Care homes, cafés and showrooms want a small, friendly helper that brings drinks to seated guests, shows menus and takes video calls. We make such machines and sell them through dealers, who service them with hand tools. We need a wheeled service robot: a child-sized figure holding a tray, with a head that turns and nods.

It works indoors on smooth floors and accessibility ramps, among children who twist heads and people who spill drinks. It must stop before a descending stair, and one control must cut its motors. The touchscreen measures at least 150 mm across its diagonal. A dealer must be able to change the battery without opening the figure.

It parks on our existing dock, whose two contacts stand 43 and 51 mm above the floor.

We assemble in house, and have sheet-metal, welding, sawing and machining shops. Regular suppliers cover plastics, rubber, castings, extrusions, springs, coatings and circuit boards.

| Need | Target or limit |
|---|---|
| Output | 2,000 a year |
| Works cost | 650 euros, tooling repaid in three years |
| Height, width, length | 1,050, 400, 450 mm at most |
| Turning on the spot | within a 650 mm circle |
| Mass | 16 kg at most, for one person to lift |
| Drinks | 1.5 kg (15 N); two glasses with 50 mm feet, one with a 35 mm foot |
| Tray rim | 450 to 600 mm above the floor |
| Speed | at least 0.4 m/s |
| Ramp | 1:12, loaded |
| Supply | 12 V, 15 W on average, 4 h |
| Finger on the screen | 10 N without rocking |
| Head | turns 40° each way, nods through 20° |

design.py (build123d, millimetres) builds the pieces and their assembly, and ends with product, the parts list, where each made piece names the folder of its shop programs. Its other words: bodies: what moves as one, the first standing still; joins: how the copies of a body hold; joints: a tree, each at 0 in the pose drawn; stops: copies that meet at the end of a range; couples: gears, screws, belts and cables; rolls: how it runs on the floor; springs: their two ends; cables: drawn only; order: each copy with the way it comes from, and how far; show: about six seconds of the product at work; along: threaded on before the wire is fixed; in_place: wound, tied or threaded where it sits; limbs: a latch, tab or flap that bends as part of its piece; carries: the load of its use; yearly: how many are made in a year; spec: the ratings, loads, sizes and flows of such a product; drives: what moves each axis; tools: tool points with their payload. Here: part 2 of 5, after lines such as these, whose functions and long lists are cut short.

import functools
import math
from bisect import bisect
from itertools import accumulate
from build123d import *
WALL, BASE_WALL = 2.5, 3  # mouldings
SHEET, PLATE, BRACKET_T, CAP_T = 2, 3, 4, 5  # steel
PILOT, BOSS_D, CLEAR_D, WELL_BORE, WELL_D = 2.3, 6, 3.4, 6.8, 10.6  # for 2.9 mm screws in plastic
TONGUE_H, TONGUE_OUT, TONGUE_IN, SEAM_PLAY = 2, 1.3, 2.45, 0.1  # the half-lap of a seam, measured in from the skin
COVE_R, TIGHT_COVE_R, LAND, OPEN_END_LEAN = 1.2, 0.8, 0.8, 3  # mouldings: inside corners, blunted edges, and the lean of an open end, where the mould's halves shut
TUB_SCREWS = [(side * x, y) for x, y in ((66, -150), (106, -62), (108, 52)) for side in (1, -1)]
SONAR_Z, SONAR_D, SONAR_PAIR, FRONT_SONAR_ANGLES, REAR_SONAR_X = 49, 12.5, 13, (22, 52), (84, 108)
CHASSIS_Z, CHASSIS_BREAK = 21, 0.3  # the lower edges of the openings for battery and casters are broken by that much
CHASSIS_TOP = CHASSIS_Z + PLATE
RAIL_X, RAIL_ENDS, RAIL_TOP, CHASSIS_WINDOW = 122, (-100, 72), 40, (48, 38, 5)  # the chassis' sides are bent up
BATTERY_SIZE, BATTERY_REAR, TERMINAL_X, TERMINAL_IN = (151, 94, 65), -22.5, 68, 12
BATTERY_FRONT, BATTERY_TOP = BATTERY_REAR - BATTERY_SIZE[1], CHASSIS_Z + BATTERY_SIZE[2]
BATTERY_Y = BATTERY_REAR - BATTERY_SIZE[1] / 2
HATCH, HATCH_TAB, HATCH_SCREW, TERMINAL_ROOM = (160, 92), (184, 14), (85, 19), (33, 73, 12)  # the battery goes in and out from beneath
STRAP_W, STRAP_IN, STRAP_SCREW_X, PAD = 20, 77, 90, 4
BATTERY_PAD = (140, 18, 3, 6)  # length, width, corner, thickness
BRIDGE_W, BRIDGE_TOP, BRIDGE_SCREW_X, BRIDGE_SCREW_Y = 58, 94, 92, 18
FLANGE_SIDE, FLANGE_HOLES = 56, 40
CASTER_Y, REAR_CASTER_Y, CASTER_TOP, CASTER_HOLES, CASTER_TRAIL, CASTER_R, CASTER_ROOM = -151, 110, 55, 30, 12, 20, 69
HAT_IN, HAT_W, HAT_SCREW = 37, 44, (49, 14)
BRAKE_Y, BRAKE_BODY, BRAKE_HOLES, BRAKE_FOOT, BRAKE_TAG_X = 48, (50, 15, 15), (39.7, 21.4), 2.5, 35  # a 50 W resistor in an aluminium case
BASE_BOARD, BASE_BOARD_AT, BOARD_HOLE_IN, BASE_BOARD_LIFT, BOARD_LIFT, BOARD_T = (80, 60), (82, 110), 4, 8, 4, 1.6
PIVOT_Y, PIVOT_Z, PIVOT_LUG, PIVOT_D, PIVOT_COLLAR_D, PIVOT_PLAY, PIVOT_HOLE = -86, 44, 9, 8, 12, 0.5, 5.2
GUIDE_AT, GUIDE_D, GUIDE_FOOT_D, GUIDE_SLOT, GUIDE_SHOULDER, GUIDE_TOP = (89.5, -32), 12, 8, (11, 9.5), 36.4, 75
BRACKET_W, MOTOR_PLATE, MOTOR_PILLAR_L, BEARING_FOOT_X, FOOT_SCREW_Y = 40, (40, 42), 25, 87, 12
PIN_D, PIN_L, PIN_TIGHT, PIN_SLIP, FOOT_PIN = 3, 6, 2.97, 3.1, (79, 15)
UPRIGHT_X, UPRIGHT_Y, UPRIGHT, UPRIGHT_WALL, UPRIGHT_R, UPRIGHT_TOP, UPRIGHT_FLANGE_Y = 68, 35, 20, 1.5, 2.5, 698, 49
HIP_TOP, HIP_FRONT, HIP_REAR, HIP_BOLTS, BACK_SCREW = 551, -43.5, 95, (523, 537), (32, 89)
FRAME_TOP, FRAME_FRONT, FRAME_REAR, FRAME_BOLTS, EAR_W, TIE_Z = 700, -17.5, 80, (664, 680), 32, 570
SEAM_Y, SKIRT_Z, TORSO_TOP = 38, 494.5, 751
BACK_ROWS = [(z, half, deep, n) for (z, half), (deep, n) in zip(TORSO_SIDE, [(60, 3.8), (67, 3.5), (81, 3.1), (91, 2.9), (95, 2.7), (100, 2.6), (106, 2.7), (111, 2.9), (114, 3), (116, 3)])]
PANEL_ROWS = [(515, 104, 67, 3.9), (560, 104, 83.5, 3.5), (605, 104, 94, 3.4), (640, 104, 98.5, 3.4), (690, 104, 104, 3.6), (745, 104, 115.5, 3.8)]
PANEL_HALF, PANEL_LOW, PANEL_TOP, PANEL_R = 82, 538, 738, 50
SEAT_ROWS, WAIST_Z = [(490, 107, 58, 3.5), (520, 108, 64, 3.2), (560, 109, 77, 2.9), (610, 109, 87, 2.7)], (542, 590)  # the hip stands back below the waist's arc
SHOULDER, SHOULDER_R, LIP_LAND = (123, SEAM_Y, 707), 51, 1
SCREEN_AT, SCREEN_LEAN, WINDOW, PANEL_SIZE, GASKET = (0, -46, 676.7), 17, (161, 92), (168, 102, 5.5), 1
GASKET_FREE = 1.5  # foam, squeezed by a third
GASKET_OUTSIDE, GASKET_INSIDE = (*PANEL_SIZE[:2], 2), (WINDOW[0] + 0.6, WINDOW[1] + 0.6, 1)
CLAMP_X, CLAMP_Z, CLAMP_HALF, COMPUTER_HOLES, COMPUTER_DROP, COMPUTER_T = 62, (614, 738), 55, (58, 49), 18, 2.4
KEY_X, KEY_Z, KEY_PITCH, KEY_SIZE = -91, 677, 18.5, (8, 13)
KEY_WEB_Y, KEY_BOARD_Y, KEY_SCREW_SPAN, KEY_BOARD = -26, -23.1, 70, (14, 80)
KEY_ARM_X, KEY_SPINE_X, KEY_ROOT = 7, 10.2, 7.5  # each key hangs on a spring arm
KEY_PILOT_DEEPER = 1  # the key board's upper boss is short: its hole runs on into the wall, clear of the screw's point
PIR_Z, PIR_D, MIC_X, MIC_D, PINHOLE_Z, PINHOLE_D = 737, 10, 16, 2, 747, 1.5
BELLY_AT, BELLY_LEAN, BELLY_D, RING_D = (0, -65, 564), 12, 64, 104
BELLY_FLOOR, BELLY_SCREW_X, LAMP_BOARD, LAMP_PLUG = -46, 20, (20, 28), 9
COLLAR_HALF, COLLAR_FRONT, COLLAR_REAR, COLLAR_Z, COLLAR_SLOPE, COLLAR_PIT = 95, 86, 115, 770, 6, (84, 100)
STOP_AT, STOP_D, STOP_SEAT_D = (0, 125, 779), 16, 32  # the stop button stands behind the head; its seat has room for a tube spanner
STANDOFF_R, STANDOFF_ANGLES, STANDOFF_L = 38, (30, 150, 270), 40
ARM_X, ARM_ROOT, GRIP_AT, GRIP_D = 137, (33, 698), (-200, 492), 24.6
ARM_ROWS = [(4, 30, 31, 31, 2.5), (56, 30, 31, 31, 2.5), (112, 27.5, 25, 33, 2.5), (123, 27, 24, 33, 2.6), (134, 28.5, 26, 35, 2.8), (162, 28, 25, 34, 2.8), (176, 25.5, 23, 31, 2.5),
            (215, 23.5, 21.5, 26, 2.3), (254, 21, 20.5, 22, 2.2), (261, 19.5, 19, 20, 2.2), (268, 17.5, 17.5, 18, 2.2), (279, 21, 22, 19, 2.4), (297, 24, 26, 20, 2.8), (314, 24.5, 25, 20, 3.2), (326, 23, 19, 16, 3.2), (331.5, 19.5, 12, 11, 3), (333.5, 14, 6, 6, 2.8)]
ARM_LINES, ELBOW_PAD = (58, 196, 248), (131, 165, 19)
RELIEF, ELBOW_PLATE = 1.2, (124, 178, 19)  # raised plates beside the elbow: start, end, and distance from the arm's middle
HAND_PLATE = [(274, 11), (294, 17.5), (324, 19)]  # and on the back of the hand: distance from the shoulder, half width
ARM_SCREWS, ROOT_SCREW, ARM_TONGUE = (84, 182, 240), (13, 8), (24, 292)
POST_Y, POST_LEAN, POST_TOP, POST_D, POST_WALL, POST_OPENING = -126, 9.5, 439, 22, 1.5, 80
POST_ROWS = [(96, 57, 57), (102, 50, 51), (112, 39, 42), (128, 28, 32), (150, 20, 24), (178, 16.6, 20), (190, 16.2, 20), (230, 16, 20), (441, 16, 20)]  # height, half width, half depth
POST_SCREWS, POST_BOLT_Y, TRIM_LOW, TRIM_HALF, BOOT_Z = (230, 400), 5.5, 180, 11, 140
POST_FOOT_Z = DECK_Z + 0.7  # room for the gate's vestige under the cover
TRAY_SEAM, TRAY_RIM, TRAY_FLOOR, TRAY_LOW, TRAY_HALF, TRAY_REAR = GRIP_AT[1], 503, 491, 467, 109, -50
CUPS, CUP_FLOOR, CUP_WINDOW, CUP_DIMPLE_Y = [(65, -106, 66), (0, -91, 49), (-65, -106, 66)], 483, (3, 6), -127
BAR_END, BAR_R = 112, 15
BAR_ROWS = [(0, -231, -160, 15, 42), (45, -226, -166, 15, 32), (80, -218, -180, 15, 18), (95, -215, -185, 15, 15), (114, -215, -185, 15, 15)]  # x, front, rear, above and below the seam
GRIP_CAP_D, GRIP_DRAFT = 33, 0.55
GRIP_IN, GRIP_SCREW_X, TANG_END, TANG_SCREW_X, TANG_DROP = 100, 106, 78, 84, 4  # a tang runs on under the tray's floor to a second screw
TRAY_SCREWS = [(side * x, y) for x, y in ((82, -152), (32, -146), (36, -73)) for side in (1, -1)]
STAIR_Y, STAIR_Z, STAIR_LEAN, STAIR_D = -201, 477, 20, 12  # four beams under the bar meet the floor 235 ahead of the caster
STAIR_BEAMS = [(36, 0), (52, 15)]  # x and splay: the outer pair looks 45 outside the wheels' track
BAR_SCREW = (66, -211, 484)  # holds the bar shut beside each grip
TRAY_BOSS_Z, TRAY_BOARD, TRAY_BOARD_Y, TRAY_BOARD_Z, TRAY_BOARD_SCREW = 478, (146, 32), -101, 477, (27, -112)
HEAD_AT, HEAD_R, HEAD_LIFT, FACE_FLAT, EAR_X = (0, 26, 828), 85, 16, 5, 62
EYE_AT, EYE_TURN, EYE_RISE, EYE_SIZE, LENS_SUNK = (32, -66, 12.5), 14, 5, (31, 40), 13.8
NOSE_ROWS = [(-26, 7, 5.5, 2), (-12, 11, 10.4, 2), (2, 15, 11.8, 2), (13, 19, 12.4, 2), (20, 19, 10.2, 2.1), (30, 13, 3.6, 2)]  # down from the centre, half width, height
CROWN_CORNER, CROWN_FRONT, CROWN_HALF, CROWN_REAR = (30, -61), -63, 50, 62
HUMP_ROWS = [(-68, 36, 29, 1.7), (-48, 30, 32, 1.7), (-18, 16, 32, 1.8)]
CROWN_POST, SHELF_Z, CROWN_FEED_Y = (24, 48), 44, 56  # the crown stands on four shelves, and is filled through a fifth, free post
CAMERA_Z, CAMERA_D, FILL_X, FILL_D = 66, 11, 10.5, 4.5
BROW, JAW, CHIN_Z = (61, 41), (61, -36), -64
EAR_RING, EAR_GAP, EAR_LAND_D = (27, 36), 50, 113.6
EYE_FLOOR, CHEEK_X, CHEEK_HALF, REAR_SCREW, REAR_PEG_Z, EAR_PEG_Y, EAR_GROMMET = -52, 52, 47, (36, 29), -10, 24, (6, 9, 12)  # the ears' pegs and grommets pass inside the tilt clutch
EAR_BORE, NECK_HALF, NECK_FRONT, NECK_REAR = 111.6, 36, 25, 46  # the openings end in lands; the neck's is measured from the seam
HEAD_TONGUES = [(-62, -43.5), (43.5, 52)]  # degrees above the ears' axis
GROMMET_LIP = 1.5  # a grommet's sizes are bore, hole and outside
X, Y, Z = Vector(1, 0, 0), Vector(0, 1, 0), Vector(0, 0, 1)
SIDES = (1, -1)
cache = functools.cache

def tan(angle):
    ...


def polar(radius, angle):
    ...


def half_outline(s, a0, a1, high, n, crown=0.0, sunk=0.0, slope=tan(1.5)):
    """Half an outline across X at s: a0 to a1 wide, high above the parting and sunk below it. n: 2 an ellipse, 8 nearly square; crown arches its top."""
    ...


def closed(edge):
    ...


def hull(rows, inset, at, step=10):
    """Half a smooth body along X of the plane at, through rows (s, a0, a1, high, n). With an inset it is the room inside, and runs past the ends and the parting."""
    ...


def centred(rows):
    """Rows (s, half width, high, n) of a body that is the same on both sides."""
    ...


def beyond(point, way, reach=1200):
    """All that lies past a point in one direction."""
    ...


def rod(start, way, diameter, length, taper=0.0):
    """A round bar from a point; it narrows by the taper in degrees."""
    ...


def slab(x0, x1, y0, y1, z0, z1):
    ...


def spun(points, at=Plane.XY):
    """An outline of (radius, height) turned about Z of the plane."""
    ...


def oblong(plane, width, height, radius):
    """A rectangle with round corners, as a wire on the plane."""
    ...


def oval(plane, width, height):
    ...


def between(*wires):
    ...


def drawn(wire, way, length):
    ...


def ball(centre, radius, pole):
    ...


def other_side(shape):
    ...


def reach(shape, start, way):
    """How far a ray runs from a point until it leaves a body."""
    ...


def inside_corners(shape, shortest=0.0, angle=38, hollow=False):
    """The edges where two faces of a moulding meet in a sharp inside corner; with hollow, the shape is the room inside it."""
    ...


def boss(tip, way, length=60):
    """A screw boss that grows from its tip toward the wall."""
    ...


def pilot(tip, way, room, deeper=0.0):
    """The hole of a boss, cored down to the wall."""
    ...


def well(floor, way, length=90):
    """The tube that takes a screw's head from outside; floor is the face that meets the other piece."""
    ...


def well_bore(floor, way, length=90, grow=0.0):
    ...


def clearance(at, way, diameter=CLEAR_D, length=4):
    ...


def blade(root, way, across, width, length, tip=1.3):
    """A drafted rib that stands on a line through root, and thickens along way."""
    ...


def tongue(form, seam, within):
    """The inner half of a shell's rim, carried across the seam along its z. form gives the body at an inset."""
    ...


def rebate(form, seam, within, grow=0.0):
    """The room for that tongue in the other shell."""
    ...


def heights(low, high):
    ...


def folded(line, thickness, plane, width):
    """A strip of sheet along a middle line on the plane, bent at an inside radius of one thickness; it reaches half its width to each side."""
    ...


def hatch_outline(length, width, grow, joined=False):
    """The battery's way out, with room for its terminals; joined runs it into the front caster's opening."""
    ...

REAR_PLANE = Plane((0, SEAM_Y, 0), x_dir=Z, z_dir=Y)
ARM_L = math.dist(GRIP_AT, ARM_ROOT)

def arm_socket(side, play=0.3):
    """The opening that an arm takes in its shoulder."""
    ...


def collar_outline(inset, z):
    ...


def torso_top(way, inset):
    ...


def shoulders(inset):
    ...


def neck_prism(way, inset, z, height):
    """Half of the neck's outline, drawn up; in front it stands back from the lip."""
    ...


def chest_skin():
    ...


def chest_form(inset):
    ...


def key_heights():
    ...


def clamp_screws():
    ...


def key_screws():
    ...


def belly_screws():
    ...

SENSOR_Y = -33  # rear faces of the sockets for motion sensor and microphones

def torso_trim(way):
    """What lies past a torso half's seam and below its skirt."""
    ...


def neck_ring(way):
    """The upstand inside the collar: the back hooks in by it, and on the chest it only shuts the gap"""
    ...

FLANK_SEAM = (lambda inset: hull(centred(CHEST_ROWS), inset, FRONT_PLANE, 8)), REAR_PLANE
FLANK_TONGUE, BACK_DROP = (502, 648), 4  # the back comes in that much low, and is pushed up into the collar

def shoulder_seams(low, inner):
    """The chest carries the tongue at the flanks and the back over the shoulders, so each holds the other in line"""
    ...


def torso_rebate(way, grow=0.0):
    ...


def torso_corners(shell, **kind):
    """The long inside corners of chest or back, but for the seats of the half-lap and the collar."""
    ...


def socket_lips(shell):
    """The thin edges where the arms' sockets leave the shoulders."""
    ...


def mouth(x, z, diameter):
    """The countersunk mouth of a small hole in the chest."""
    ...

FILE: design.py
def make_chest():
    room, tips = chest_form(WALL), clamp_screws() + key_screws()
    sockets = [rod((side * MIC_X, SENSOR_Y, PIR_Z), -Y, 9, 9, -1) for side in SIDES] + [rod((0, SENSOR_Y, PIR_Z), -Y, PIR_D + 3, 9, -1)]
    with BuildPart() as chest:
        add(chest_form(0))
        add(torso_trim(-1), mode=Mode.SUBTRACT)
        add(room.cut(*[boss(tip, -Y, 40) for tip in tips], *sockets), mode=Mode.SUBTRACT)
        add([neck_ring(-1), rod(belly_screws()[1], -Y, 7, 2, 2)])
        add([neck_prism(-1, 6, TORSO_TOP - 4, 20), *[arm_socket(side) for side in SIDES], *torso_rebate(-1)], mode=Mode.SUBTRACT)
        add(tongue(*FLANK_SEAM, heights(*FLANK_TONGUE)))
        with BuildSketch(Plane.XZ.offset(28)):
            with Locations([(KEY_X, z - 0.3) for z in key_heights()]):  # a key dips as it is pressed
                RectangleRounded(KEY_SIZE[0] + 0.6, KEY_SIZE[1] + 1.2, 1.8)
            with Locations((0, PIR_Z)):
                Circle(PIR_D / 2)
            with Locations([(side * MIC_X, PIR_Z) for side in SIDES]):
                Circle(MIC_D / 2)
            with Locations([(x, z) for x, _, z in belly_screws()]):
                Circle(CLEAR_D / 2)
            with Locations((0, BELLY_AT[2] + LAMP_PLUG)):
                Circle(3.5)  # for the lamp's lead
        extrude(amount=36, mode=Mode.SUBTRACT)
        add([mouth(0, PINHOLE_Z, PINHOLE_D), *[mouth(side * MIC_X, PIR_Z, MIC_D) for side in SIDES]], mode=Mode.SUBTRACT)
        add([rod((0, -38, PINHOLE_Z), -Y, PINHOLE_D, 10), *[rod((side * MIC_X, SENSOR_Y + 1, PIR_Z), -Y, 6.1, 5) for side in SIDES]], mode=Mode.SUBTRACT)
        add([pilot(tip, -Y, room) for tip in clamp_screws()] + [pilot(tip, -Y, room, KEY_PILOT_DEEPER) for tip in key_screws()], mode=Mode.SUBTRACT)
        fillet(torso_corners(chest.part).filter_by(lambda e: abs(e.center().X) < -KEY_X and CLAMP_Z[0] < e.center().Z < CLAMP_Z[1]), TIGHT_COVE_R)  # behind the screen's bevel
        fillet(torso_corners(chest.part, angle=55), COVE_R)  # at shoulders, hip and belly
        fillet(torso_corners(chest.part).filter_by(GeomType.CIRCLE), COVE_R)  # inside the belly's ring
        chamfer(socket_lips(chest.part), LIP_LAND)
    return chest.part


@cache
def back_form(inset):
    def shield(y, by):
        half, plane = PANEL_HALF - by, Plane.XZ.offset(-y)
        with BuildSketch() as outline:
            with BuildLine():
                ThreePointArc((-half + 6, PANEL_LOW + 22 + by), (0, PANEL_LOW + by), (half - 6, PANEL_LOW + 22 + by))
                Polyline((half - 6, PANEL_LOW + 22 + by), (half, PANEL_TOP - by), (-half, PANEL_TOP - by), (-half + 6, PANEL_LOW + 22 + by))
            make_face()
            fillet(outline.vertices().group_by(Axis.Y)[-1], PANEL_R - by)
        return plane * outline.wire()

    low, high, y = WAIST_Z[0] + 1.1 * inset, WAIST_Z[1] + 1.1 * inset, SEAM_Y + 72
    waist = Edge.make_three_point_arc((-112, y, high), (0, y, low), (112, y, high))
    hip = drawn(Pos(0, -70, -35) * Wire([waist, *Wire.make_polygon([waist @ 1, (112, y, 440), (-112, y, 440), waist @ 0], close=False).edges()]), (0, 1, 0.5), 100)
    with BuildPart() as form:
        add(hull(centred(PANEL_ROWS), inset, REAR_PLANE, 20))
        add(between(shield(SEAM_Y + 45, inset - 5), shield(SEAM_Y + 120, inset + 8)), mode=Mode.INTERSECT)
        add(hull(centred(BACK_ROWS), inset, REAR_PLANE, 8))
        add([torso_top(1, inset), hip.cut(hull(centred(SEAT_ROWS), inset, REAR_PLANE, 20))], mode=Mode.SUBTRACT)
        add(shoulders(inset))
    return form.part


def back_screws():
    """Under the hip frame, reached from below behind the legs."""
    return [(side * BACK_SCREW[0], BACK_SCREW[1], HIP_TOP - SHEET) for side in SIDES]


def back_tab(x, y, z):
    """A slotted shelf on two ribs"""
    root = y - 6
    ribs = [blade((x + side * 6.5, root, z - 5), Y, Z, 7, 40, 1.4) for side in SIDES]
    return blade((x, root, z - 1.3), Y, X, 16, 40, 2.4).fuse(*ribs).cut(clearance((x, y, z), Z, 3.6), slab(x - 1.8, x + 1.8, root - 1, y, z - 4, z + 1))


def make_back():
    """Its upstand hooks into the collar, and two screws hold it up."""
    room = back_form(WALL)
    room = room.fillet(COVE_R, torso_corners(room, hollow=True).filter_by_position(Axis.Z, *WAIST_Z))
    with BuildPart() as back:
        add(back_form(0))
        add(torso_trim(1), mode=Mode.SUBTRACT)
        add(room.cut(*[back_tab(*at) for at in back_screws()]), mode=Mode.SUBTRACT)
        add(neck_ring(1))
        add([neck_prism(1, 6, TORSO_TOP - 5, 20), *[arm_socket(side) for side in SIDES], *torso_rebate(1)], mode=Mode.SUBTRACT)
        add([strip for seam in shoulder_seams(SHOULDER[2] + BACK_DROP + 2, 111) for strip in tongue(*seam)])
        fillet(torso_corners(back.part), COVE_R)
        chamfer(socket_lips(back.part), LIP_LAND)
    return back.part


def standoffs():
    return [Vector(*polar(STANDOFF_R, angle), 0) + (0, HEAD_AT[1], FRAME_TOP + STANDOFF_L) for angle in STANDOFF_ANGLES]


def collar_dents(grow):
    """The socket for the head, and the dish behind it."""
    return [ball(HEAD_AT, HEAD_R + 2 + grow, Z), ball((0, 88, 888), 122 + grow, Y)]


@cache
def collar_form(inset):
    lean = Pos(0, SEAM_Y, COLLAR_Z) * Rot(COLLAR_SLOPE, 0, 0) * Pos(0, -SEAM_Y, 0)
    edge = [(0.7, -7), (1.5, -4.2), (3.2, -1.9), (5.6, -0.5), (9, 0)] if not inset else [(0.7 + inset, -7), (2.2 + inset, -2 - inset), (9, -inset)]
    with BuildPart() as form:
        add(between(collar_outline(inset, TORSO_TOP - inset), *(lean * collar_outline(by, z) for by, z in edge)))
    return form.part


def make_collar():
    with BuildPart() as collar:
        add(collar_form(0))
        add(collar_form(WALL).cut(*collar_dents(WALL)), mode=Mode.SUBTRACT)
        add(collar_dents(WALL)[0].cut(beyond((0, 0, TORSO_TOP + 1), Z)))
        add([rod(at, Z, WELL_D, 13, -1) for at in standoffs()])
        add(collar_dents(0), mode=Mode.SUBTRACT)
        fillet(inside_corners(collar.part, 30), COVE_R)  # under the socket's rim and round the screws' wells
        add(rod(STOP_AT, -Z, STOP_SEAT_D, 15, -1))  # a level seat for the stop button, above the dish
        add([rod(Vector(STOP_AT) - Z * WALL, -Z, STOP_SEAT_D - 2 * WALL, 20, -1), clearance(STOP_AT, Z, STOP_D)], mode=Mode.SUBTRACT)
        add([rod((0, HEAD_AT[1], 730), Z, 42, 30, -3), *[well_bore(at, Z, 20) for at in standoffs()]], mode=Mode.SUBTRACT)
        add([clearance(at, Z) for at in standoffs()], mode=Mode.SUBTRACT)
        rim = reach(collar_form(0), (*COLLAR_PIT, 0), Z)
        add([rod(at, Z, PINHOLE_D, 3, -5) for at in both([(*COLLAR_PIT, rim - 0.8)])], mode=Mode.SUBTRACT)  # a pit on each side of the rim
    return collar.part


def key_tower(z, inset):
    w, h = KEY_SIZE[0] - 2 * inset, KEY_SIZE[1] - 2 * inset
    at, way = min(chest_skin().find_intersection_points(Axis((KEY_X, 0, z), -Y)), key=lambda hit: hit[0].Y)
    root = Plane((KEY_X, KEY_WEB_Y + 1.2, z), x_dir=X, z_dir=-Y)
    return between(oblong(root, w + 0.3, h + 0.3, 1.7 - inset), oblong(root.offset(40), w - 0.5, h - 0.5, 1.4 - inset)).cut(beyond(at + way * (0.7 - inset), way))


def make_key_strip():
    with BuildPart() as strip:
        with BuildSketch(Plane((KEY_X, KEY_WEB_Y + 1.2, KEY_Z), x_dir=X, z_dir=-Y)):  # spine and spring arms
            with Locations((KEY_SPINE_X, 0)):
                Rectangle(2.4, KEY_SCREW_SPAN)
            with Locations([(0, z - KEY_Z) for z in key_heights()]):
                Rectangle(KEY_SIZE[0] + 2, KEY_SIZE[1] + 2)
                with Locations((KEY_ARM_X, 1)):
                    Rectangle(2, 2 * KEY_ROOT + 2)
                with Locations((KEY_ARM_X - 2, 1 - KEY_ROOT), (KEY_ARM_X + 2, 1 + KEY_ROOT)):
                    Rectangle(3, 2)
            with Locations([(KEY_SPINE_X / 2 - 1.4, way * KEY_SCREW_SPAN / 2) for way in SIDES]):
                RectangleRounded(KEY_SPINE_X + 5.2, 8, 2)
        extrude(amount=1.2)
        add([key_tower(z, 0) for z in key_heights()] + [rod(at, Y, 6.5, KEY_BOARD_Y - KEY_WEB_Y, 1) for at in key_screws()])
        add([key_tower(z, 1.2) for z in key_heights()] + [clearance(at, Y) for at in key_screws()], mode=Mode.SUBTRACT)
    return strip.part


def make_belly_disc():
    with BuildPart() as disc:
        Cylinder(BELLY_D / 2, 2, align=(Align.CENTER, Align.CENTER, Align.MAX))
    return disc.part


def make_screen_gasket():
    with BuildPart() as gasket:
        with BuildSketch(Plane.XY.offset(GASKET - GASKET_FREE)):
            RectangleRounded(*GASKET_OUTSIDE)
            RectangleRounded(*GASKET_INSIDE, mode=Mode.SUBTRACT)
        extrude(amount=GASKET_FREE)
    return gasket.part


# ---------------------------------------------------------------- arms


def arm_skin(way, inset):
    rows = [(s, half, above if way > 0 else below, n) for s, half, above, below, n in ARM_ROWS]
    return hull(centred(rows[: -1 if inset else None]), inset, Plane((0, 0, 0), x_dir=X, z_dir=Z * way), 5)


@cache
def arm_form(way, inset):
    """An arm's upper (way 1) or lower half in its own frame; the upper has the sunken elbow plate."""
    with BuildPart() as form:
        add(arm_skin(way, inset))
        add(beyond((ARM_ROWS[-1][0] - 0.1 - inset - 0.9 * (0 < inset < WALL), 0, 0), (1, 0, way * tan(3))), mode=Mode.SUBTRACT)
        if way > 0:
            start, end, half = ELBOW_PAD
            floor = Plane(((start + end) / 2, 0, 20 - inset), x_dir=(1, 0, -0.04), z_dir=(0.04, 0, 1))
            dent = between(oblong(floor.offset(-3), end - start - 4 + inset, 2 * half - 2 + inset, 4), oblong(floor.offset(9), end - start + 10 + inset, 2 * half + 10 + inset, 8))
            add(dent.cut(rod((start - 10, 0, -15), (1, 0, -0.04), 2 * (38.5 - inset), 70)), mode=Mode.SUBTRACT)
    return form.part


def arm_plates(way):
    """The raised plates on a half of the arm."""
    start, end, half = ELBOW_PLATE
    with BuildPart() as plates:
        with BuildSketch():
            with Locations([((start + end) / 2, side * (half + 10)) for side in SIDES]):
                RectangleRounded(end - start, 20, 7)
            if way > 0:
                hand = Polygon(*[(s, -y) for s, y in HAND_PLATE], *HAND_PLATE[::-1], align=None)
                fillet(hand.vertices(), 7)
        extrude(amount=40, dir=Z * way, taper=2)
        add(arm_skin(way, -RELIEF), mode=Mode.INTERSECT)
    return plates.part


def arm_joints():
    return [(s, 0, -2) for s in ARM_SCREWS]


def root_screws(way):
    """Where a half of the arm bears on its shoulder bracket."""
    return [(ROOT_SCREW[0], side * ROOT_SCREW[1], way * PLATE / 2) for side in SIDES]


def grip_hole(grow=0.0, length=30):
    return rod((ARM_L, -length, 0), Y, GRIP_D + SEAM_PLAY + grow, 2 * length)


ARM_SEAM = functools.partial(arm_form, -1), Plane.XY


def arm_rebate(grow=0.0):
    return rebate(*ARM_SEAM, slab(ARM_TONGUE[0] - 0.2 - grow, ARM_TONGUE[1] + 0.2 + grow, -40, 40, -1, 1), grow)


def arm_root(way):
    return beyond((ARM_ROWS[0][0] + 1, 0, 0), (-1, 0, way * tan(OPEN_END_LEAN)))


def arm_half(way):
    room, out, tips = arm_form(way, WALL), Z * way, arm_joints() + root_screws(way)
    with BuildPart() as arm:
        add(arm_form(way, 0))
        add(arm_plates(way))
        for s in ARM_LINES:
            add(blade((s, 0, -way * 2), out, Y, 80, 40, 0.7).cut(arm_form(way, 0.4)), mode=Mode.SUBTRACT)
        add([beyond((0, 0, 0), -out), arm_root(way)], mode=Mode.SUBTRACT)
        if way > 0:  # screws from beneath
            add(room.cut(*[boss(tip, out) for tip in tips]), mode=Mode.SUBTRACT)
            add(arm_rebate(), mode=Mode.SUBTRACT)
            add([boss(tip, out, TONGUE_H + 2 * SEAM_PLAY - tip[2]) for tip in arm_joints()])
            add([pilot(tip, out, room) for tip in tips], mode=Mode.SUBTRACT)
        else:
            add(room.cut(*[well(Vector(tip) + Z * 1.5, out) for tip in arm_joints()], *[well(tip, out) for tip in root_screws(way)]), mode=Mode.SUBTRACT)
            add([well_bore(tip, out) for tip in tips] + [rod(tip, Z, BOSS_D + 0.3, 2) for tip in arm_joints()], mode=Mode.SUBTRACT)
            add([clearance(tip, out) for tip in tips], mode=Mode.SUBTRACT)
            add(tongue(*ARM_SEAM, slab(*ARM_TONGUE, -40, 40, -1, 1)))
        add(grip_hole(), mode=Mode.SUBTRACT)
    return arm.part


def make_arm_upper():
    return arm_half(1)


def make_arm_lower():
    return arm_half(-1)


GRIP_CAP_X = ARM_X + 25


def make_grip():
    """Along Z from the underside of its cap."""
    length = GRIP_CAP_X - TANG_END
    with BuildPart() as grip:
        Cone(GRIP_CAP_D / 2, GRIP_CAP_D / 2 - 0.2, 4, align=(Align.CENTER, Align.CENTER, Align.MIN))
        fillet(grip.edges().sort_by(Axis.Z)[-1], 2.5)
        add(rod((0, 0, 0), -Z, GRIP_D, length, GRIP_DRAFT))
        rib = between(*(oblong(Plane((0, -GRIP_D / 2, z)), w, 2 * high, 1) for z, w, high in ((3, 9.6, 5.8), (-length - 1, 8, 5))))  # for the cross screws
        add(rod((0, 0, 1.5), -Z, GRIP_D - 7, length + 2, -GRIP_DRAFT).cut(rib), mode=Mode.SUBTRACT)
        step = (0, -TANG_DROP, GRIP_IN - GRIP_CAP_X)
        add(beyond(step, -Z) & beyond(step, (0, 1, -tan(GRIP_DRAFT))), mode=Mode.SUBTRACT)
        add([rod((0, 0, x - GRIP_CAP_X), -Y, PILOT, GRIP_D) for x in (GRIP_SCREW_X, TANG_SCREW_X)], mode=Mode.SUBTRACT)
    return grip.part


# ---------------------------------------------------------------- post and tray


def post_y(z):
    return POST_Y - (z - BRIDGE_TOP - PLATE) * tan(POST_LEAN)


@cache
def post_form(inset):
    """The left half of the post's cover."""
    rows = [(z, -post_y(z) - deep, -post_y(z) + deep, half, 2.1) for z, half, deep in POST_ROWS]
    return hull(rows, inset, Plane((0, 0, 0), x_dir=Z, z_dir=X), 8)


def post_screws():
    return [(POST_D / 2, post_y(z), z) for z in POST_SCREWS]


POST_SEAM, POST_TONGUE = (post_form, Plane((0, 0, 0), z_dir=-X)), (106, 434, 88)  # the tongue's ends, and the cover's diameter at the lower one


def post_lap(grow=0.0):
    """The half-lap lies within this cone, and so ends square to the flared foot."""
    (low, top, diameter), lead = POST_TONGUE, 10
    return rod((0, post_y(low), low - lead - 1.4 * grow), Z, diameter - 2 * lead, top - low + lead + 2.4 * grow, -45)


def post_rebate(grow=0.0):
    return rebate(*POST_SEAM, post_lap(0.2 + grow), grow)


def post_ends():
    return [beyond((0, 0, z), (tan(1), 0, up)) for z, up in ((POST_FOOT_Z, -1), (POST_TOP, 1))]


@cache
def post_half():
    with BuildPart() as cover:
        add(post_form(0))
        add(blade((-2, post_y(BOOT_Z), BOOT_Z), X, Y, 80, 40, 0.7).cut(post_form(0.3)), mode=Mode.SUBTRACT)  # the line round the flared foot
        add([beyond((0, 0, 0), -X), *post_ends()], mode=Mode.SUBTRACT)
        chamfer(cover.faces().sort_by(Axis.Z)[0].edges().sort_by(SortBy.LENGTH)[-1], LAND)
        add(post_form(WALL).cut(*[rod(at, X, 10, 10, -2) for at in post_screws()]), mode=Mode.SUBTRACT)
        add([well_bore(at, X, 10) for at in post_screws()], mode=Mode.SUBTRACT)
        add([clearance(at, X) for at in post_screws()], mode=Mode.SUBTRACT)
    return cover.part


def make_left_post_cover():
    with BuildPart() as cover:
        add([post_half(), *tongue(*POST_SEAM, post_lap())])
    return cover.part


def make_right_post_cover():
    with BuildPart() as cover:
        add(other_side(post_half()))
        add(post_rebate(), mode=Mode.SUBTRACT)
    return cover.part


POST_AXIS = Plane((0, post_y(TRIM_LOW), TRIM_LOW), x_dir=X, z_dir=(0, -tan(POST_LEAN), 1))
TRIM_L = (POST_TOP - 4 - TRIM_LOW) / math.cos(math.radians(POST_LEAN))


def trim_form(grow):
    """A bar that follows the front of the post, in the post's own frame."""
    _, half, deep = POST_ROWS[-1]
    return drawn(oval(Plane((0, 0, -10), x_dir=Y), 2 * (deep - 0.18 + grow), 2 * (half + 0.5 + grow)), Z, TRIM_L + 20)


def make_post_trim():
    with BuildPart() as trim:
        with BuildSketch(Plane.XZ) as blade_outline:
            with BuildLine():
                ThreePointArc((2, 14), (8, TRIM_L / 2), (TRIM_HALF, TRIM_L))
                Line((TRIM_HALF, TRIM_L), (-TRIM_HALF, TRIM_L))
                ThreePointArc((-TRIM_HALF, TRIM_L), (-8, TRIM_L / 2), (-2, 14))
                RadiusArc((-2, 14), (2, 14), -2.1)
            make_face()
        extrude(blade_outline.sketch, amount=30, dir=(0, -1, 0))
        add(trim_form(1.6), mode=Mode.INTERSECT)
        add(trim_form(0), mode=Mode.SUBTRACT)
    return trim.part


def tray_plan(inset, z, front=-208, radius=32):
    """The tray's outline; the bar hides its front edge."""
    half, back = TRAY_HALF - inset, TRAY_REAR - inset
    with BuildSketch() as plan:
        with BuildLine():
            ThreePointArc((-half + 4, back - 16), (0, back), (half - 4, back - 16))
            Line((half - 4, back - 16), (half, front + 16 + inset))
            ThreePointArc((half, front + 16 + inset), (0, front + inset), (-half, front + 16 + inset))
            Line((-half, front + 16 + inset), (-half + 4, back - 16))
        make_face()
        fillet(plan.vertices().group_by(Axis.Y)[-1], radius - inset)
        fillet(plan.vertices().group_by(Axis.Y)[0], max(radius - 12 - inset, 4))
    return Pos(0, 0, z) * plan.wire()


def bar_form(way, inset):
    """The handlebar's upper (way 1) or lower half."""
    rows = [(side * x, *sorted((way * front, way * rear)), above if way > 0 else below, 2 + 0.4 * (x < 90)) for side in SIDES for x, front, rear, above, below in BAR_ROWS if x or side > 0]
    return hull(sorted(rows), inset, Plane((0, 0, TRAY_SEAM), x_dir=X, z_dir=Z * way), 9)


def tray_dents(grow):
    """The tray's floor and its three cup recesses."""
    low, top = CUP_FLOOR - grow, TRAY_RIM + 3
    floor = between(tray_plan(13 - 0.6 * grow, TRAY_FLOOR - grow, -215, 36), tray_plan(10 - 0.9 * grow, TRAY_FLOOR + 2.5 - 0.4 * grow, -215, 36), tray_plan(5.5 - grow, TRAY_FLOOR + 19, -215, 36))
    return [floor, *[spun([(0, low), (d / 2 - 3 + 0.7 * grow, low), (d / 2 + grow, TRAY_FLOOR + 0.6 - 0.2 * grow), (d / 2 + grow + 0.6, top), (0, top)], Plane((x, y, 0))) for x, y, d in CUPS]]


@cache
def tray_top_form(inset):
    rim = [(0, TRAY_SEAM - 0.3 - 0.2 * inset), (0.4, TRAY_RIM - 3.5), (1.3, TRAY_RIM - 1.1), (3.4, TRAY_RIM)] if not inset else [(inset, TRAY_SEAM - 0.3 - 0.2 * inset), (inset + 0.6, TRAY_RIM - 1 - inset)]
    with BuildPart() as form:
        add(between(*(tray_plan(by, z) for by, z in rim)))
        add(bar_form(1, inset))
    return form.part


def bar_ends(way):
    return [beyond((side * BAR_END, 0, TRAY_SEAM), (side, 0, way * tan(1))) for side in SIDES]


def tray_board_screws():
    return [(side * TRAY_BOARD_SCREW[0], TRAY_BOARD_SCREW[1], TRAY_BOARD_Z) for side in SIDES]


def tray_sonars():
    return [Plane((side * SONAR_PAIR, BAR_ROWS[0][1] - 0.2, TRAY_SEAM), x_dir=X, z_dir=-Y) for side in SIDES]


def bar_notches(inner, grow=0.0):
    """Seats in the tray's seam for the sensors, and for the grips with their own taper as far in as inner."""
    grips = [rod((side * GRIP_CAP_X, *GRIP_AT), -X * side, GRIP_D + 0.04 + grow, GRIP_CAP_X - inner + 0.5, GRIP_DRAFT) for side in SIDES]
    return [rod(p.origin - Y * 3, Y, SONAR_D + 3 + grow, 16) for p in tray_sonars()] + grips


def grip_sleeves(way):
    """They thicken the bar's wall round the grips"""
    return [blade((side * (GRIP_IN + 8), GRIP_AT[0], TRAY_SEAM - 2 * way), Z * way, Y, 2 * BAR_R - 3, BAR_R + 2, 15) for side in SIDES]


def tang_screws():
    return [(side * TANG_SCREW_X, GRIP_AT[0], TRAY_SEAM - 11) for side in SIDES]


def bar_screws():
    return [(side * BAR_SCREW[0], *BAR_SCREW[1:]) for side in SIDES]


def make_tray_top():
    tips = [(x, y, TRAY_BOSS_Z) for x, y in TRAY_SCREWS] + tray_board_screws()
    under = beyond((0, 0, TRAY_SEAM), -Z)
    with BuildPart() as tray:
        add(tray_top_form(0))
        add([under, *bar_ends(1)], mode=Mode.SUBTRACT)
        add(tray_top_form(WALL).cut(*tray_dents(WALL), *grip_sleeves(1)), mode=Mode.SUBTRACT)
        add([dent & under for dent in tray_dents(WALL)] + [boss(tip, Z, TRAY_FLOOR - 1 - tip[2]) for tip in tips])
        add([boss(tip, Z, 30) & bar_form(1, 1).fuse(under) for tip in bar_screws()])
        add(tray_dents(0) + [rod(tip, Z, PILOT + 0.12, 18, 0.55) for tip in bar_screws()], mode=Mode.SUBTRACT)
        add(bar_notches(GRIP_IN), mode=Mode.SUBTRACT)
        add([rod(tip, Z, PILOT + 0.12, TRAY_FLOOR - 2 - tip[2], 0.8) for tip in tips], mode=Mode.SUBTRACT)
        add([rod((x, CUP_DIMPLE_Y, CUP_FLOOR), -Z, 2, 0.5, 30) for x, _, _ in CUPS if x], mode=Mode.SUBTRACT)  # a dimple in each outer cup
        with BuildSketch(Plane.XY.offset(CUP_FLOOR + 1)):
            with Locations([(x, y) for x, y, _ in CUPS]):
                RectangleRounded(CUP_WINDOW[0] + 0.1, CUP_WINDOW[1] + 0.1, 0.85)
        extrude(amount=-5, mode=Mode.SUBTRACT)
        fillet(inside_corners(tray.part, 100), COVE_R)  # round the floor, in and under the cups, and inside rim and bar
        fillet(inside_corners(tray.part, 60), TIGHT_COVE_R)  # inside the rim's narrow sides
        roots = inside_corners(tray.part, 3 * BOSS_D)
        fillet([roots.sort_by_distance((x, y, TRAY_FLOOR - WALL))[0] for x, y in TRAY_SCREWS], COVE_R / 2)  # the bosses that carry the tray
    return tray.part


@cache
def tray_under_form(inset):
    y = post_y(POST_TOP)
    with BuildPart() as form:
        add(between(tray_plan(inset + 0.3, TRAY_SEAM + 0.3 + 0.2 * inset), tray_plan(inset + 2, TRAY_SEAM - 10), tray_plan(inset + 7, TRAY_LOW + 4 + 0.6 * inset), tray_plan(0.6 * inset + 13, TRAY_LOW + inset)))
        add(bar_form(-1, inset))
        add(between(oval(Plane((0, y, POST_TOP + inset), x_dir=Y), 44 - 1.7 * inset, 35 - 1.7 * inset), oval(Plane((0, y - 8, TRAY_LOW + 0.5 + inset), x_dir=Y), 63 - 2 * inset, 52 - 2 * inset)))
    return form.part


def tray_wells():
    return [(x, y, TRAY_BOSS_Z) for x, y in TRAY_SCREWS] + bar_screws()


def grip_screws():
    return [(side * GRIP_SCREW_X, GRIP_AT[0], TRAY_SEAM - BAR_R + 0.3) for side in SIDES]


def post_bolts():
    return [(0, post_y(POST_TOP - CAP_T) + way * POST_BOLT_Y) for way in SIDES]


POST_CABLE_Y, PLUG_WAY = post_y(POST_TOP) + 15.5, (11, 5, 0.8)  # either plug of the tray's lead passes


@cache
def stair_places():
    """Planes on the bar's underside that look down and ahead"""
    rays = [(Vector(side * x, STAIR_Y, STAIR_Z), Vector(side * tan(splay), -tan(STAIR_LEAN), -1).normalized()) for x, splay in STAIR_BEAMS for side in SIDES]
    return [Plane(start + way * (reach(bar_form(-1, 0), start, way) + 2), z_dir=way) for start, way in rays]

def tray_under_moulding():
    wells = tray_wells() + tang_screws()
    with BuildPart() as tray:
        add(tray_under_form(0))
        add([beyond((0, 0, TRAY_SEAM), Z), *bar_ends(-1)], mode=Mode.SUBTRACT)
        add(tray_under_form(WALL).cut(*[well(at, -Z, 18) for at in wells], *grip_sleeves(-1)), mode=Mode.SUBTRACT)
        fillet(inside_corners(tray.part, 30).filter_by_position(Axis.X, -GRIP_IN, GRIP_IN), COVE_R)  # round the wells, the post's seat and the bar
        fillet(inside_corners(tray.part, 30, 20).sort_by(Axis.Z)[0], COVE_R)  # where the post's socket leaves the bar's belly
        add([well_bore(at, -Z, 18) for at in wells], mode=Mode.SUBTRACT)
        add([rod(at, -Z, 6, 3, -3) for at in grip_screws()], mode=Mode.SUBTRACT)  # flats for the screws' heads
        add([clearance(at, Z) for at in wells + grip_screws()], mode=Mode.SUBTRACT)
        add([clearance((x, y, POST_TOP), Z, 5.5) for x, y in post_bolts()] + [drawn(oblong(Plane((0, POST_CABLE_Y, POST_TOP - 1)), *PLUG_WAY), Z, 5)], mode=Mode.SUBTRACT)
        add(bar_notches(TANG_END), mode=Mode.SUBTRACT)
    return tray.part


def make_tray_underside():
    with BuildPart() as tray:
        add(tray_under_moulding())
        add([rod(p.origin + p.z_dir, -p.z_dir, STAIR_D, 12) for p in stair_places()], mode=Mode.SUBTRACT)
    return tray.part


def make_sonar_bezel():
    with BuildPart() as bezel:
        add(spun([(SONAR_D / 2, 2.5), (SONAR_D / 2 + 1.6, 2.5), (SONAR_D / 2 + 3.4, 0), (SONAR_D / 2 + 1.47, 0), (SONAR_D / 2 + 1.36, -9), (SONAR_D / 2 + 0.1, -9), (SONAR_D / 2, -2.8)]))
    return bezel.part


def make_cup_window():
    with BuildPart() as window:
        with BuildSketch():
            RectangleRounded(*CUP_WINDOW, 0.8)
        extrude(amount=-2)
    return window.part


# ---------------------------------------------------------------- head shells, in the head's frame

HEAD = Pos(HEAD_AT) * Rot(-HEAD_LIFT, 0, 0)
NECK_CUT, NECK_DROP = Vector(0, *polar(1, -82)), 75.5  # the opening under the head faces the middle of the nod


def eye_plane(side):
    """The seat of an eye; its z looks out."""
    across, ahead = polar(1, 90 - EYE_TURN)
    way = Vector(side * across, -ahead, tan(EYE_RISE)).normalized()
    return Plane(Vector(side * EYE_AT[0], *EYE_AT[1:]), x_dir=way.cross(Z).cross(way), z_dir=way)


def eye_dents(side, grow):
    """The socket round an eye, and the lamp room behind it."""
    seat, (w, h) = eye_plane(side), EYE_SIZE
    cup = Plane((side * EYE_AT[0], EYE_FLOOR + grow, EYE_AT[2]), x_dir=Z, z_dir=-Y)
    socket = between(oval(seat.offset(-grow), h + 0.6 + grow, w + 0.6 + grow), oval(seat.offset(12), h + 17 + 2.6 * grow, w + 17 + 2.6 * grow))
    return [socket, between(oval(cup, 32 + 2 * grow, 24 + 2 * grow), oval(cup.offset(24 + grow), 33.5 + 2 * grow, 25.5 + 2 * grow))]


@cache
def face_ball(inset):
    """The head's ball, flattened toward the face."""
    points = [polar(HEAD_R - inset - FACE_FLAT * math.cos(math.radians(1.8 * min(angle, 50))) ** 2, angle - 90) for angle in range(0, 101, 10)]
    curve = Edge.make_spline([(0, y, r) for r, y in points], [(0, 0, 1), (0, *polar(1, -10))])
    end = curve @ 1
    return Solid.revolve(Face(Wire([curve, Edge.make_line(end, (0, end.Y, 0)), Edge.make_line((0, end.Y, 0), curve @ 0)])), 360, Axis.Y)


@cache
def face_form(inset):
    with BuildPart() as form:
        add(face_ball(inset))
        add(hull(centred(NOSE_ROWS), inset, Plane((0, -70, 0), x_dir=-Z, z_dir=-Y), 5))
        add([dent for side in SIDES for dent in eye_dents(side, inset)], mode=Mode.SUBTRACT)
    return form.part


def crown_outline(inset, z):
    x, y = CROWN_CORNER
    left, right = ((side * (x - 0.6 * inset), y + inset, z) for side in SIDES)
    rim = [(44 - inset, -36 + 0.3 * inset), (CROWN_HALF - inset, 0), (43 - 0.85 * inset, 35 - 0.5 * inset), (25 - 0.5 * inset, 56 - 0.85 * inset)]
    points = [left, *((u, v, z) for u, v in rim), (0, CROWN_REAR - inset, z), *((-u, v, z) for u, v in rim[::-1]), right]
    return Wire([Edge.make_spline(points), Edge.make_three_point_arc(right, (0, CROWN_FRONT + inset, z), left)])


def crown_prism(inset):
    return between(crown_outline(inset - 0.4, 40), crown_outline(inset + 1.2, 95))


def neck_opening():
    """It is widest at the seam, so that both shells draw"""
    rear = half_outline(1, -NECK_HALF, NECK_HALF, NECK_REAR, 2.4)
    outline = Wire([rear, Edge.make_three_point_arc(rear @ 1, (1, 0, -NECK_FRONT), rear @ 0)])
    return Plane((0, 0, NECK_DROP / NECK_CUT.Z), x_dir=NECK_CUT, z_dir=X.cross(NECK_CUT)) * drawn(outline, X * NECK_CUT.Z + Z * NECK_CUT.Y, 5)


def band_trim(way):
    """What lies outside a half of the head's middle band: the other half, the ears, the neck and the crown."""
    ears = [cut for side in SIDES for cut in (beyond((side * EAR_X, 0, 0), (side, way * tan(0.6), 0)), rod((side * (EAR_X - 3), 0, 0), X * side, EAR_BORE, 4))]
    return [beyond((0, 0, 0), -Y * way), *ears, beyond(NECK_CUT * NECK_DROP, NECK_CUT), neck_opening(), crown_prism(-0.2)]


def eye_screws():
    return [(side * EYE_AT[0], EYE_FLOOR, EYE_AT[2]) for side in SIDES]


HEAD_SEAM = (lambda inset: ball((0, 0, 0), HEAD_R - inset, Y)), Plane((0, 0, 0), z_dir=Y)


def head_rebate(grow=0.0):
    return rebate(*HEAD_SEAM, heights(-100, 100), grow)


def head_tongues():
    """Their ends are square to the shell"""
    sectors = [Wire.make_polygon([(0, -1, 0), *((side * x, -1, z) for x, z in (polar(2 * HEAD_R, angle) for angle in ends))]) for side in SIDES for ends in HEAD_TONGUES]
    return [strip for sector in sectors for strip in tongue(*HEAD_SEAM, drawn(sector, Y, 2))]


def crown_shelves(way):
    x, y = CROWN_POST
    return [blade((side * x, way * (y - 4), SHELF_Z - 0.85), Y * way, X, 10, 30, 1.6) & (face_ball(1.2) if way < 0 else ball((0, 0, 0), HEAD_R - 1.2, X)) for side in SIDES]


def make_face_shell():
    with BuildPart() as seams:  # brow and jaw lines of the mask
        with BuildSketch(Plane.XZ):
            for side in SIDES:
                with BuildLine():
                    Polyline((side * 27, 52), (side * (BROW[0] + 4), BROW[1] - 1.5), (side * (BROW[0] + 4), BROW[1] - 0.5), (side * 27, 53), close=True)
                make_face()
            with BuildLine():
                for drop in (0, 0.9):
                    ThreePointArc((-JAW[0] - 4, JAW[1] + 4 - drop), (0, CHIN_Z - drop), (JAW[0] + 4, JAW[1] + 4 - drop))
                for side in SIDES:
                    Line((side * (JAW[0] + 4), JAW[1] + 4), (side * (JAW[0] + 4), JAW[1] + 3.1))
            make_face()
        extrude(amount=90)
        add(face_ball(0.45), mode=Mode.SUBTRACT)
    with BuildPart() as face:
        add(face_form(0))
        add(face_form(WALL), mode=Mode.SUBTRACT)
        fillet(inside_corners(face.part, 80).filter_by_position(Axis.Y, -HEAD_R, 0), COVE_R)  # behind the eyes
        add([*band_trim(-1), seams.part], mode=Mode.SUBTRACT)
        add([*crown_shelves(-1), *head_tongues()])
        add([rod((x, y - 1.5, z), Y, 7, -CHEEK_HALF - y + 1.5) for x, y, z in eye_screws()])
        add([clearance(at, Y, length=6) for at in eye_screws()] + [clearance((x, y, z - LAMP_PLUG), Y, 7) for x, y, z in eye_screws()], mode=Mode.SUBTRACT)
    return face.part


def rear_screws():
    return [(side * REAR_SCREW[0], CHEEK_HALF, REAR_SCREW[1]) for side in SIDES]


def make_rear_head_shell():
    room = ball((0, 0, 0), HEAD_R - WALL, X)
    pegs = [(side * REAR_SCREW[0], CHEEK_HALF, REAR_PEG_Z) for side in SIDES]
    with BuildPart() as shell:
        add(Rot(180, 0, 0) * ball((0, 0, 0), HEAD_R, X))
        add(band_trim(1), mode=Mode.SUBTRACT)
        add(room.cut(*[boss(tip, Y) for tip in rear_screws()], *[rod(tip, Y, 7, 40, -0.5) for tip in pegs]), mode=Mode.SUBTRACT)
        add(head_rebate(), mode=Mode.SUBTRACT)
        add([rod(tip, -Y, 5.2, 4, 2) for tip in pegs] + crown_shelves(1))
        add([pilot(tip, Y, room) for tip in rear_screws()] + [rod(Vector(tip) - Y * 5, Y, 3, 30, 0.5) for tip in pegs], mode=Mode.SUBTRACT)
    return shell.part


def ear_ball(inset):
    return Solid.make_sphere(HEAD_R - inset, Plane((0, 0, 0), x_dir=-X, z_dir=Z))


def make_ear_cap():
    """Along X, as it sits on the left."""
    pegs, peg_l = [(CHEEK_X + SHEET + GROMMET_LIP, way * EAR_PEG_Y, 0) for way in SIDES], SHEET + 2 * GROMMET_LIP
    with BuildPart() as mark:  # the sunken ring, open toward the face
        with BuildSketch(Plane.YZ.offset(EAR_X)):
            Circle(EAR_RING[1])
            Circle(EAR_RING[0], mode=Mode.SUBTRACT)
            Polygon((0, 0), polar(70, 180 - EAR_GAP), polar(70, 180 + EAR_GAP), align=None, mode=Mode.SUBTRACT)
            Circle(2.2)
        extrude(amount=30)
        add(ear_ball(0.6), mode=Mode.SUBTRACT)
    with BuildPart() as cap:
        add(ear_ball(0))
        add([beyond((EAR_X + 0.1, 0, 0), -X), mark.part], mode=Mode.SUBTRACT)
        add(rod((EAR_X, 0, 0), X, EAR_LAND_D, 30, 1), mode=Mode.INTERSECT)  # a land round the rim
        add(ear_ball(WALL), mode=Mode.SUBTRACT)
        add([rod(at, X, 7.4, 30, -0.5) & ear_ball(1.2) for at in pegs])
        add([rod(at, -X, EAR_GROMMET[0] + 0.6, peg_l, 1) for at in pegs])  # they grip in rubber grommets, and end flush with them
        add([rod(Vector(at) - X * (peg_l + 0.5), X, 4.2, 28, 0.5) for at in pegs], mode=Mode.SUBTRACT)
    return cap.part


@cache
def crown_form(inset):
    hump = hull(centred(HUMP_ROWS), inset, Plane((0, 0, 48), x_dir=Y, z_dir=Z), 10)
    with BuildPart() as form:
        add(Solid.make_sphere(HEAD_R - inset, Plane((0, 0, 0), x_dir=-Z, z_dir=X)))
        add(hump.cut(beyond((0, CROWN_CORNER[1] + 0.8 + inset * 0.5, 55), (0, -1, 0.03))) if inset else hump)
    return form.part


def camera_holes():
    return [rod((x, CROWN_FRONT - 1, CAMERA_Z), Y, d, 6.2) for x, d in ((0, CAMERA_D), (FILL_X, FILL_D), (-FILL_X, FILL_D))]


def make_crown():
    posts = [blade((a * CROWN_POST[0], b * CROWN_POST[1], SHELF_Z), Z, Y, 6, 35, 1.5) for a in SIDES for b in SIDES]
    with BuildPart() as crown:
        add(crown_form(0))
        add(crown_prism(0), mode=Mode.INTERSECT)
        add(crown_form(WALL).cut(*posts, rod((0, CROWN_FEED_Y, SHELF_Z), Z, WALL, 35, -1)), mode=Mode.SUBTRACT)
        add(camera_holes(), mode=Mode.SUBTRACT)
        chamfer(crown.edges().filter_by(lambda e: e.length > CROWN_HALF).sort_by(lambda e: (e @ 0).Z)[:2], LAND)  # its lower edge
    return crown.part


def lens_form(inset):
    """A spheroid whose cap is the eye."""
    w, h = (size * 0.68 - inset for size in EYE_SIZE)
    curve = Edge.make_ellipse(h, w, Plane((0, 0, -LENS_SUNK), x_dir=X, z_dir=Y), 0, 180)
    return Solid.revolve(Face(closed(curve)), 360, Axis((0, 0, -LENS_SUNK), X))


def make_eye_lens():
    with BuildPart() as lens:
        with BuildSketch():
            Ellipse(EYE_SIZE[1] / 2 - 0.8, EYE_SIZE[0] / 2 - 0.6)
        extrude(amount=10)
        add(lens_form(0), mode=Mode.INTERSECT)
        add(lens_form(1.8), mode=Mode.SUBTRACT)
    return lens.part


def make_eye_diffuser():
    with BuildPart() as diffuser:
        with BuildSketch():
            Ellipse(EYE_SIZE[1] / 2 - 0.4, EYE_SIZE[0] / 2 - 0.4)
        extrude(amount=1)
    return diffuser.part



ALONG_X = Plane((0, 0, 0), x_dir=Y, z_dir=X)  # sketches in (y, z)
ALONG_Y = Plane((0, 0, 0), x_dir=X, z_dir=-Y)  # sketches in (x, z)
CLEAR = {3: 3.4, 4: 4.5, 5: 5.5}
PITCH, TAP_RUN_OUT = {3: 0.5, 4: 0.7, 5: 0.8}, 2.5  # the run-out in pitches
CLINCH, STUD_D = {3: 4.2, 4: 5.4, 5: 6.4}, 5  # holes for self-clinching nuts, standoffs and studs


def both(points):
    """Points and their mirror images across x = 0."""
    return [(side * x, *rest) for x, *rest in points for side in SIDES]


def square(x, y, pitch):
    return [(x + a * pitch / 2, y + b * pitch / 2) for a in SIDES for b in SIDES]


def board_holes(size, x=0, y=0):
    return [(x + a * (size[0] / 2 - BOARD_HOLE_IN), y + b * (size[1] / 2 - BOARD_HOLE_IN)) for a in SIDES for b in SIDES]


def bores(points, way, diameter, length=2.5):
    return [clearance(point, way, diameter, length) for point in points]


def tapped(at, way, size, depth):
    """A blind thread, with its drilled run-out."""
    core, end = (size - PITCH[size]) / 2, depth + TAP_RUN_OUT * PITCH[size]
    return spun([(0, 0), (size / 2, 0), (size / 2, depth), (core, depth), (core, end), (0, end + 0.6 * core)], Plane(at, z_dir=way))


def level(points, z):
    return [(x, y, z) for x, y in points]


def hat(inner, top, reach_x, thickness, y, width):
    """A bracket that stands on the chassis on two feet."""
    x, low, high = inner + thickness / 2, CHASSIS_TOP + thickness / 2, top - thickness / 2
    return folded([(-reach_x, low), (-x, low), (-x, high), (x, high), (x, low), (reach_x, low)], thickness, ALONG_Y.offset(-y), width)


def channel(outer, low, top, front, rear):
    """A plate with both sides bent up; each side rises to a lug at the swing frame's pivot."""
    x, z, lug_y, lug_top = outer - PLATE / 2, low + PLATE / 2, PIVOT_Y + PIVOT_LUG, PIVOT_Z + PIVOT_LUG
    with BuildPart() as plate:
        with BuildSketch(ALONG_X) as side:
            Polygon((front, low), (rear, low), (rear, top), (lug_y + 12, top), (lug_y, lug_top), (front, lug_top), align=None)
            fillet([corner for corner in side.vertices() if corner.Y > low + 1], 4)
        extrude(amount=outer + 1, both=True)
        add(folded([(-x, lug_top + 1), (-x, z), (x, z), (x, lug_top + 1)], PLATE, ALONG_Y, 400), mode=Mode.INTERSECT)
    return plate.part


HAT_HOLES = both([(HAT_SCREW[0], way * HAT_SCREW[1]) for way in SIDES])
HAT_SCREWS = [(x, middle + y) for middle in (CASTER_Y, REAR_CASTER_Y) for x, y in HAT_HOLES]
STRAP_SCREWS = both([(STRAP_SCREW_X, BATTERY_Y)])
HATCH_SCREWS = both([(HATCH_SCREW[0], BATTERY_Y + way * HATCH_SCREW[1]) for way in SIDES])
BRIDGE_SCREWS = both([(BRIDGE_SCREW_X, POST_Y + way * BRIDGE_SCREW_Y) for way in SIDES])
UPRIGHT_BOLTS = both(square(UPRIGHT_X, UPRIGHT_FLANGE_Y, FLANGE_HOLES))
BASE_BOARD_SCREWS = both(board_holes(BASE_BOARD, *BASE_BOARD_AT))
DRIVE_FEET = both([(BEARING_FOOT_X, way * FOOT_SCREW_Y) for way in SIDES])
FOOT_PINS = [(FOOT_PIN[0], way * FOOT_PIN[1]) for way in SIDES]
FLANGE_PINS = both([(UPRIGHT_X, UPRIGHT_FLANGE_Y + FLANGE_HOLES / 2)])
GUIDES = both([GUIDE_AT])
PIVOTS = both([(RAIL_X, PIVOT_Y, PIVOT_Z)])
BRAKE_FEET = [(way * BRAKE_HOLES[0] / 2, way * BRAKE_HOLES[1] / 2) for way in SIDES]
BRAKE_SCREWS = [(x, BRAKE_Y + y) for x, y in BRAKE_FEET]
CHASSIS_HOLES = {3: TUB_SCREWS + HAT_SCREWS + STRAP_SCREWS + HATCH_SCREWS + BRAKE_SCREWS, PIN_TIGHT: FLANGE_PINS, CLEAR[3]: BASE_BOARD_SCREWS, CLEAR[4]: BRIDGE_SCREWS + GUIDES, CLEAR[5]: UPRIGHT_BOLTS,
                 12: DRIVE_FEET}  # the heads of the drives' screws sink into the last


def make_chassis():
    (front, rear), waist = RAIL_ENDS, RAIL_X - 3 * PLATE
    half = [(60, CASTER_Y - HAT_W / 2), (74, -160), (101, -160), (101, -120), (waist, front - 4), (waist, rear + 5), (123, rear + 5), (123, 141)]
    with BuildPart() as chassis:
        with BuildSketch(Plane.XY.offset(CHASSIS_Z)) as plan:
            Polygon(*half, *[(-x, y) for x, y in half[::-1]], align=None)
            fillet(plan.vertices(), 3)
        extrude(amount=PLATE)
        add(channel(RAIL_X, CHASSIS_Z, RAIL_TOP, front, rear))
        with BuildSketch(Plane.XY.offset(CHASSIS_Z)):
            with Locations((0, CASTER_Y), (0, REAR_CASTER_Y)):
                Circle(CASTER_ROOM / 2)
            with Locations(both([BASE_BOARD_AT])):
                RectangleRounded(*CHASSIS_WINDOW)
            add(hatch_outline(BATTERY_SIZE[0] + 2.5, BATTERY_SIZE[1] + 2.5, 0, True))
            for size, points in CHASSIS_HOLES.items():
                with Locations(points):
                    Circle(size / 2)
        extrude(amount=PLATE, mode=Mode.SUBTRACT)
        add(bores(PIVOTS, X, PIVOT_HOLE, 4), mode=Mode.SUBTRACT)
    return chassis.part


def make_battery_hatch():
    with BuildPart() as hatch:
        with BuildSketch(Plane.XY.offset(CHASSIS_Z - SHEET)):
            add(hatch_outline(*HATCH, 6))
            with Locations([(0, BATTERY_Y + way * HATCH_SCREW[1]) for way in SIDES]):
                SlotOverall(*HATCH_TAB)
            with Locations(HATCH_SCREWS):
                Circle(CLEAR[3] / 2, mode=Mode.SUBTRACT)
        extrude(amount=SHEET)
    return hatch.part


def make_battery_strap():
    with BuildPart() as strap:
        add(hat(STRAP_IN, BATTERY_TOP + PAD + SHEET, STRAP_SCREW_X + 7, SHEET, BATTERY_Y, STRAP_W))
        add(bores(level(STRAP_SCREWS, CHASSIS_TOP), Z, CLEAR[3]), mode=Mode.SUBTRACT)
    return strap.part


def make_battery_pad():
    with BuildPart() as pad:
        with BuildSketch():
            RectangleRounded(*BATTERY_PAD[:3])
        extrude(amount=-BATTERY_PAD[3])  # squeezed to PAD by the strap
    return pad.part


def make_post_bridge():
    """Screwed from beneath like the uprights, so that the running gear comes off the figure whole."""
    with BuildPart() as bridge:
        add(hat(STRAP_IN, BRIDGE_TOP, BRIDGE_SCREW_X + 8, PLATE, POST_Y, BRIDGE_W))
        add(bores(level(BRIDGE_SCREWS, CHASSIS_TOP), Z, CLINCH[4], 4) + bores(level(square(0, POST_Y, FLANGE_HOLES), BRIDGE_TOP), Z, STUD_D, 4), mode=Mode.SUBTRACT)
    return bridge.part


def make_caster_bracket():
    with BuildPart() as bracket:
        add(hat(HAT_IN, CASTER_TOP + SHEET, HAT_SCREW[0] + 7, SHEET, 0, HAT_W))
        add(bores(level(HAT_HOLES, CHASSIS_TOP), Z, CLEAR[3]) + bores(level(square(0, 0, CASTER_HOLES), CASTER_TOP), Z, CLINCH[4]), mode=Mode.SUBTRACT)
    return bracket.part


def flange_plate(socket):
    with BuildPart() as flange:
        with BuildSketch():
            RectangleRounded(FLANGE_SIDE, FLANGE_SIDE, 7)
            with Locations(square(0, 0, FLANGE_HOLES)):
                Circle((CLINCH if socket else CLEAR)[5] / 2, mode=Mode.SUBTRACT)
            if socket:
                with Locations((0, UPRIGHT_Y - UPRIGHT_FLANGE_Y)):
                    RectangleRounded(UPRIGHT + 0.2, UPRIGHT + 0.2, UPRIGHT_R, mode=Mode.SUBTRACT)
                with Locations((0, FLANGE_HOLES / 2)):
                    Circle(PIN_SLIP / 2, mode=Mode.SUBTRACT)
        extrude(amount=PLATE)
    return flange.part


def make_flange():
    """An upright stands in its socket, and is welded square in a jig. A dowel places it, and its clinch nuts take screws from beneath."""
    return flange_plate(True)


def make_post_flange():
    return flange_plate(False)


def make_upright():
    with BuildPart() as tube:
        with BuildSketch(Plane.XY.offset(CHASSIS_TOP)):
            RectangleRounded(UPRIGHT, UPRIGHT, UPRIGHT_R)
            RectangleRounded(UPRIGHT - 2 * UPRIGHT_WALL, UPRIGHT - 2 * UPRIGHT_WALL, UPRIGHT_R - UPRIGHT_WALL, mode=Mode.SUBTRACT)
        extrude(amount=UPRIGHT_TOP - CHASSIS_TOP)
        add(bores([(0, 0, z) for z in HIP_BOLTS + FRAME_BOLTS], X, CLEAR[4], UPRIGHT), mode=Mode.SUBTRACT)
    return tube.part


POST_FOOT = Plane((0, POST_Y, BRIDGE_TOP + PLATE), x_dir=X, z_dir=(0, -tan(POST_LEAN), 1))
POST_L = (POST_TOP - BRIDGE_TOP - PLATE - CAP_T) / math.cos(math.radians(POST_LEAN))


def post_tube_holes():
    """Along the tube's own axis."""
    return [(z - POST_FOOT.origin.Z) / math.cos(math.radians(POST_LEAN)) for z in POST_SCREWS]


def make_post_tube():
    """Along its own Z, mitred level at both ends."""
    up = Vector(0, tan(POST_LEAN), 1)
    with BuildPart() as tube:
        with BuildSketch(Plane.XY.offset(-5)):
            Circle(POST_D / 2)
            Circle(POST_D / 2 - POST_WALL, mode=Mode.SUBTRACT)
        extrude(amount=POST_L + 10)
        add([beyond((0, 0, 0), -up), beyond((0, 0, POST_L), up)], mode=Mode.SUBTRACT)
        add(bores([(0, 0, z) for z in post_tube_holes()], X, PILOT, POST_D), mode=Mode.SUBTRACT)
    return tube.part


def make_post_cap():
    with BuildPart() as cap:
        with BuildSketch():
            Circle(POST_D / 2 + 1)
            with Locations([(0, way * POST_BOLT_Y) for way in SIDES]):
                Circle(2.5, mode=Mode.SUBTRACT)
        extrude(amount=CAP_T)
    return cap.part
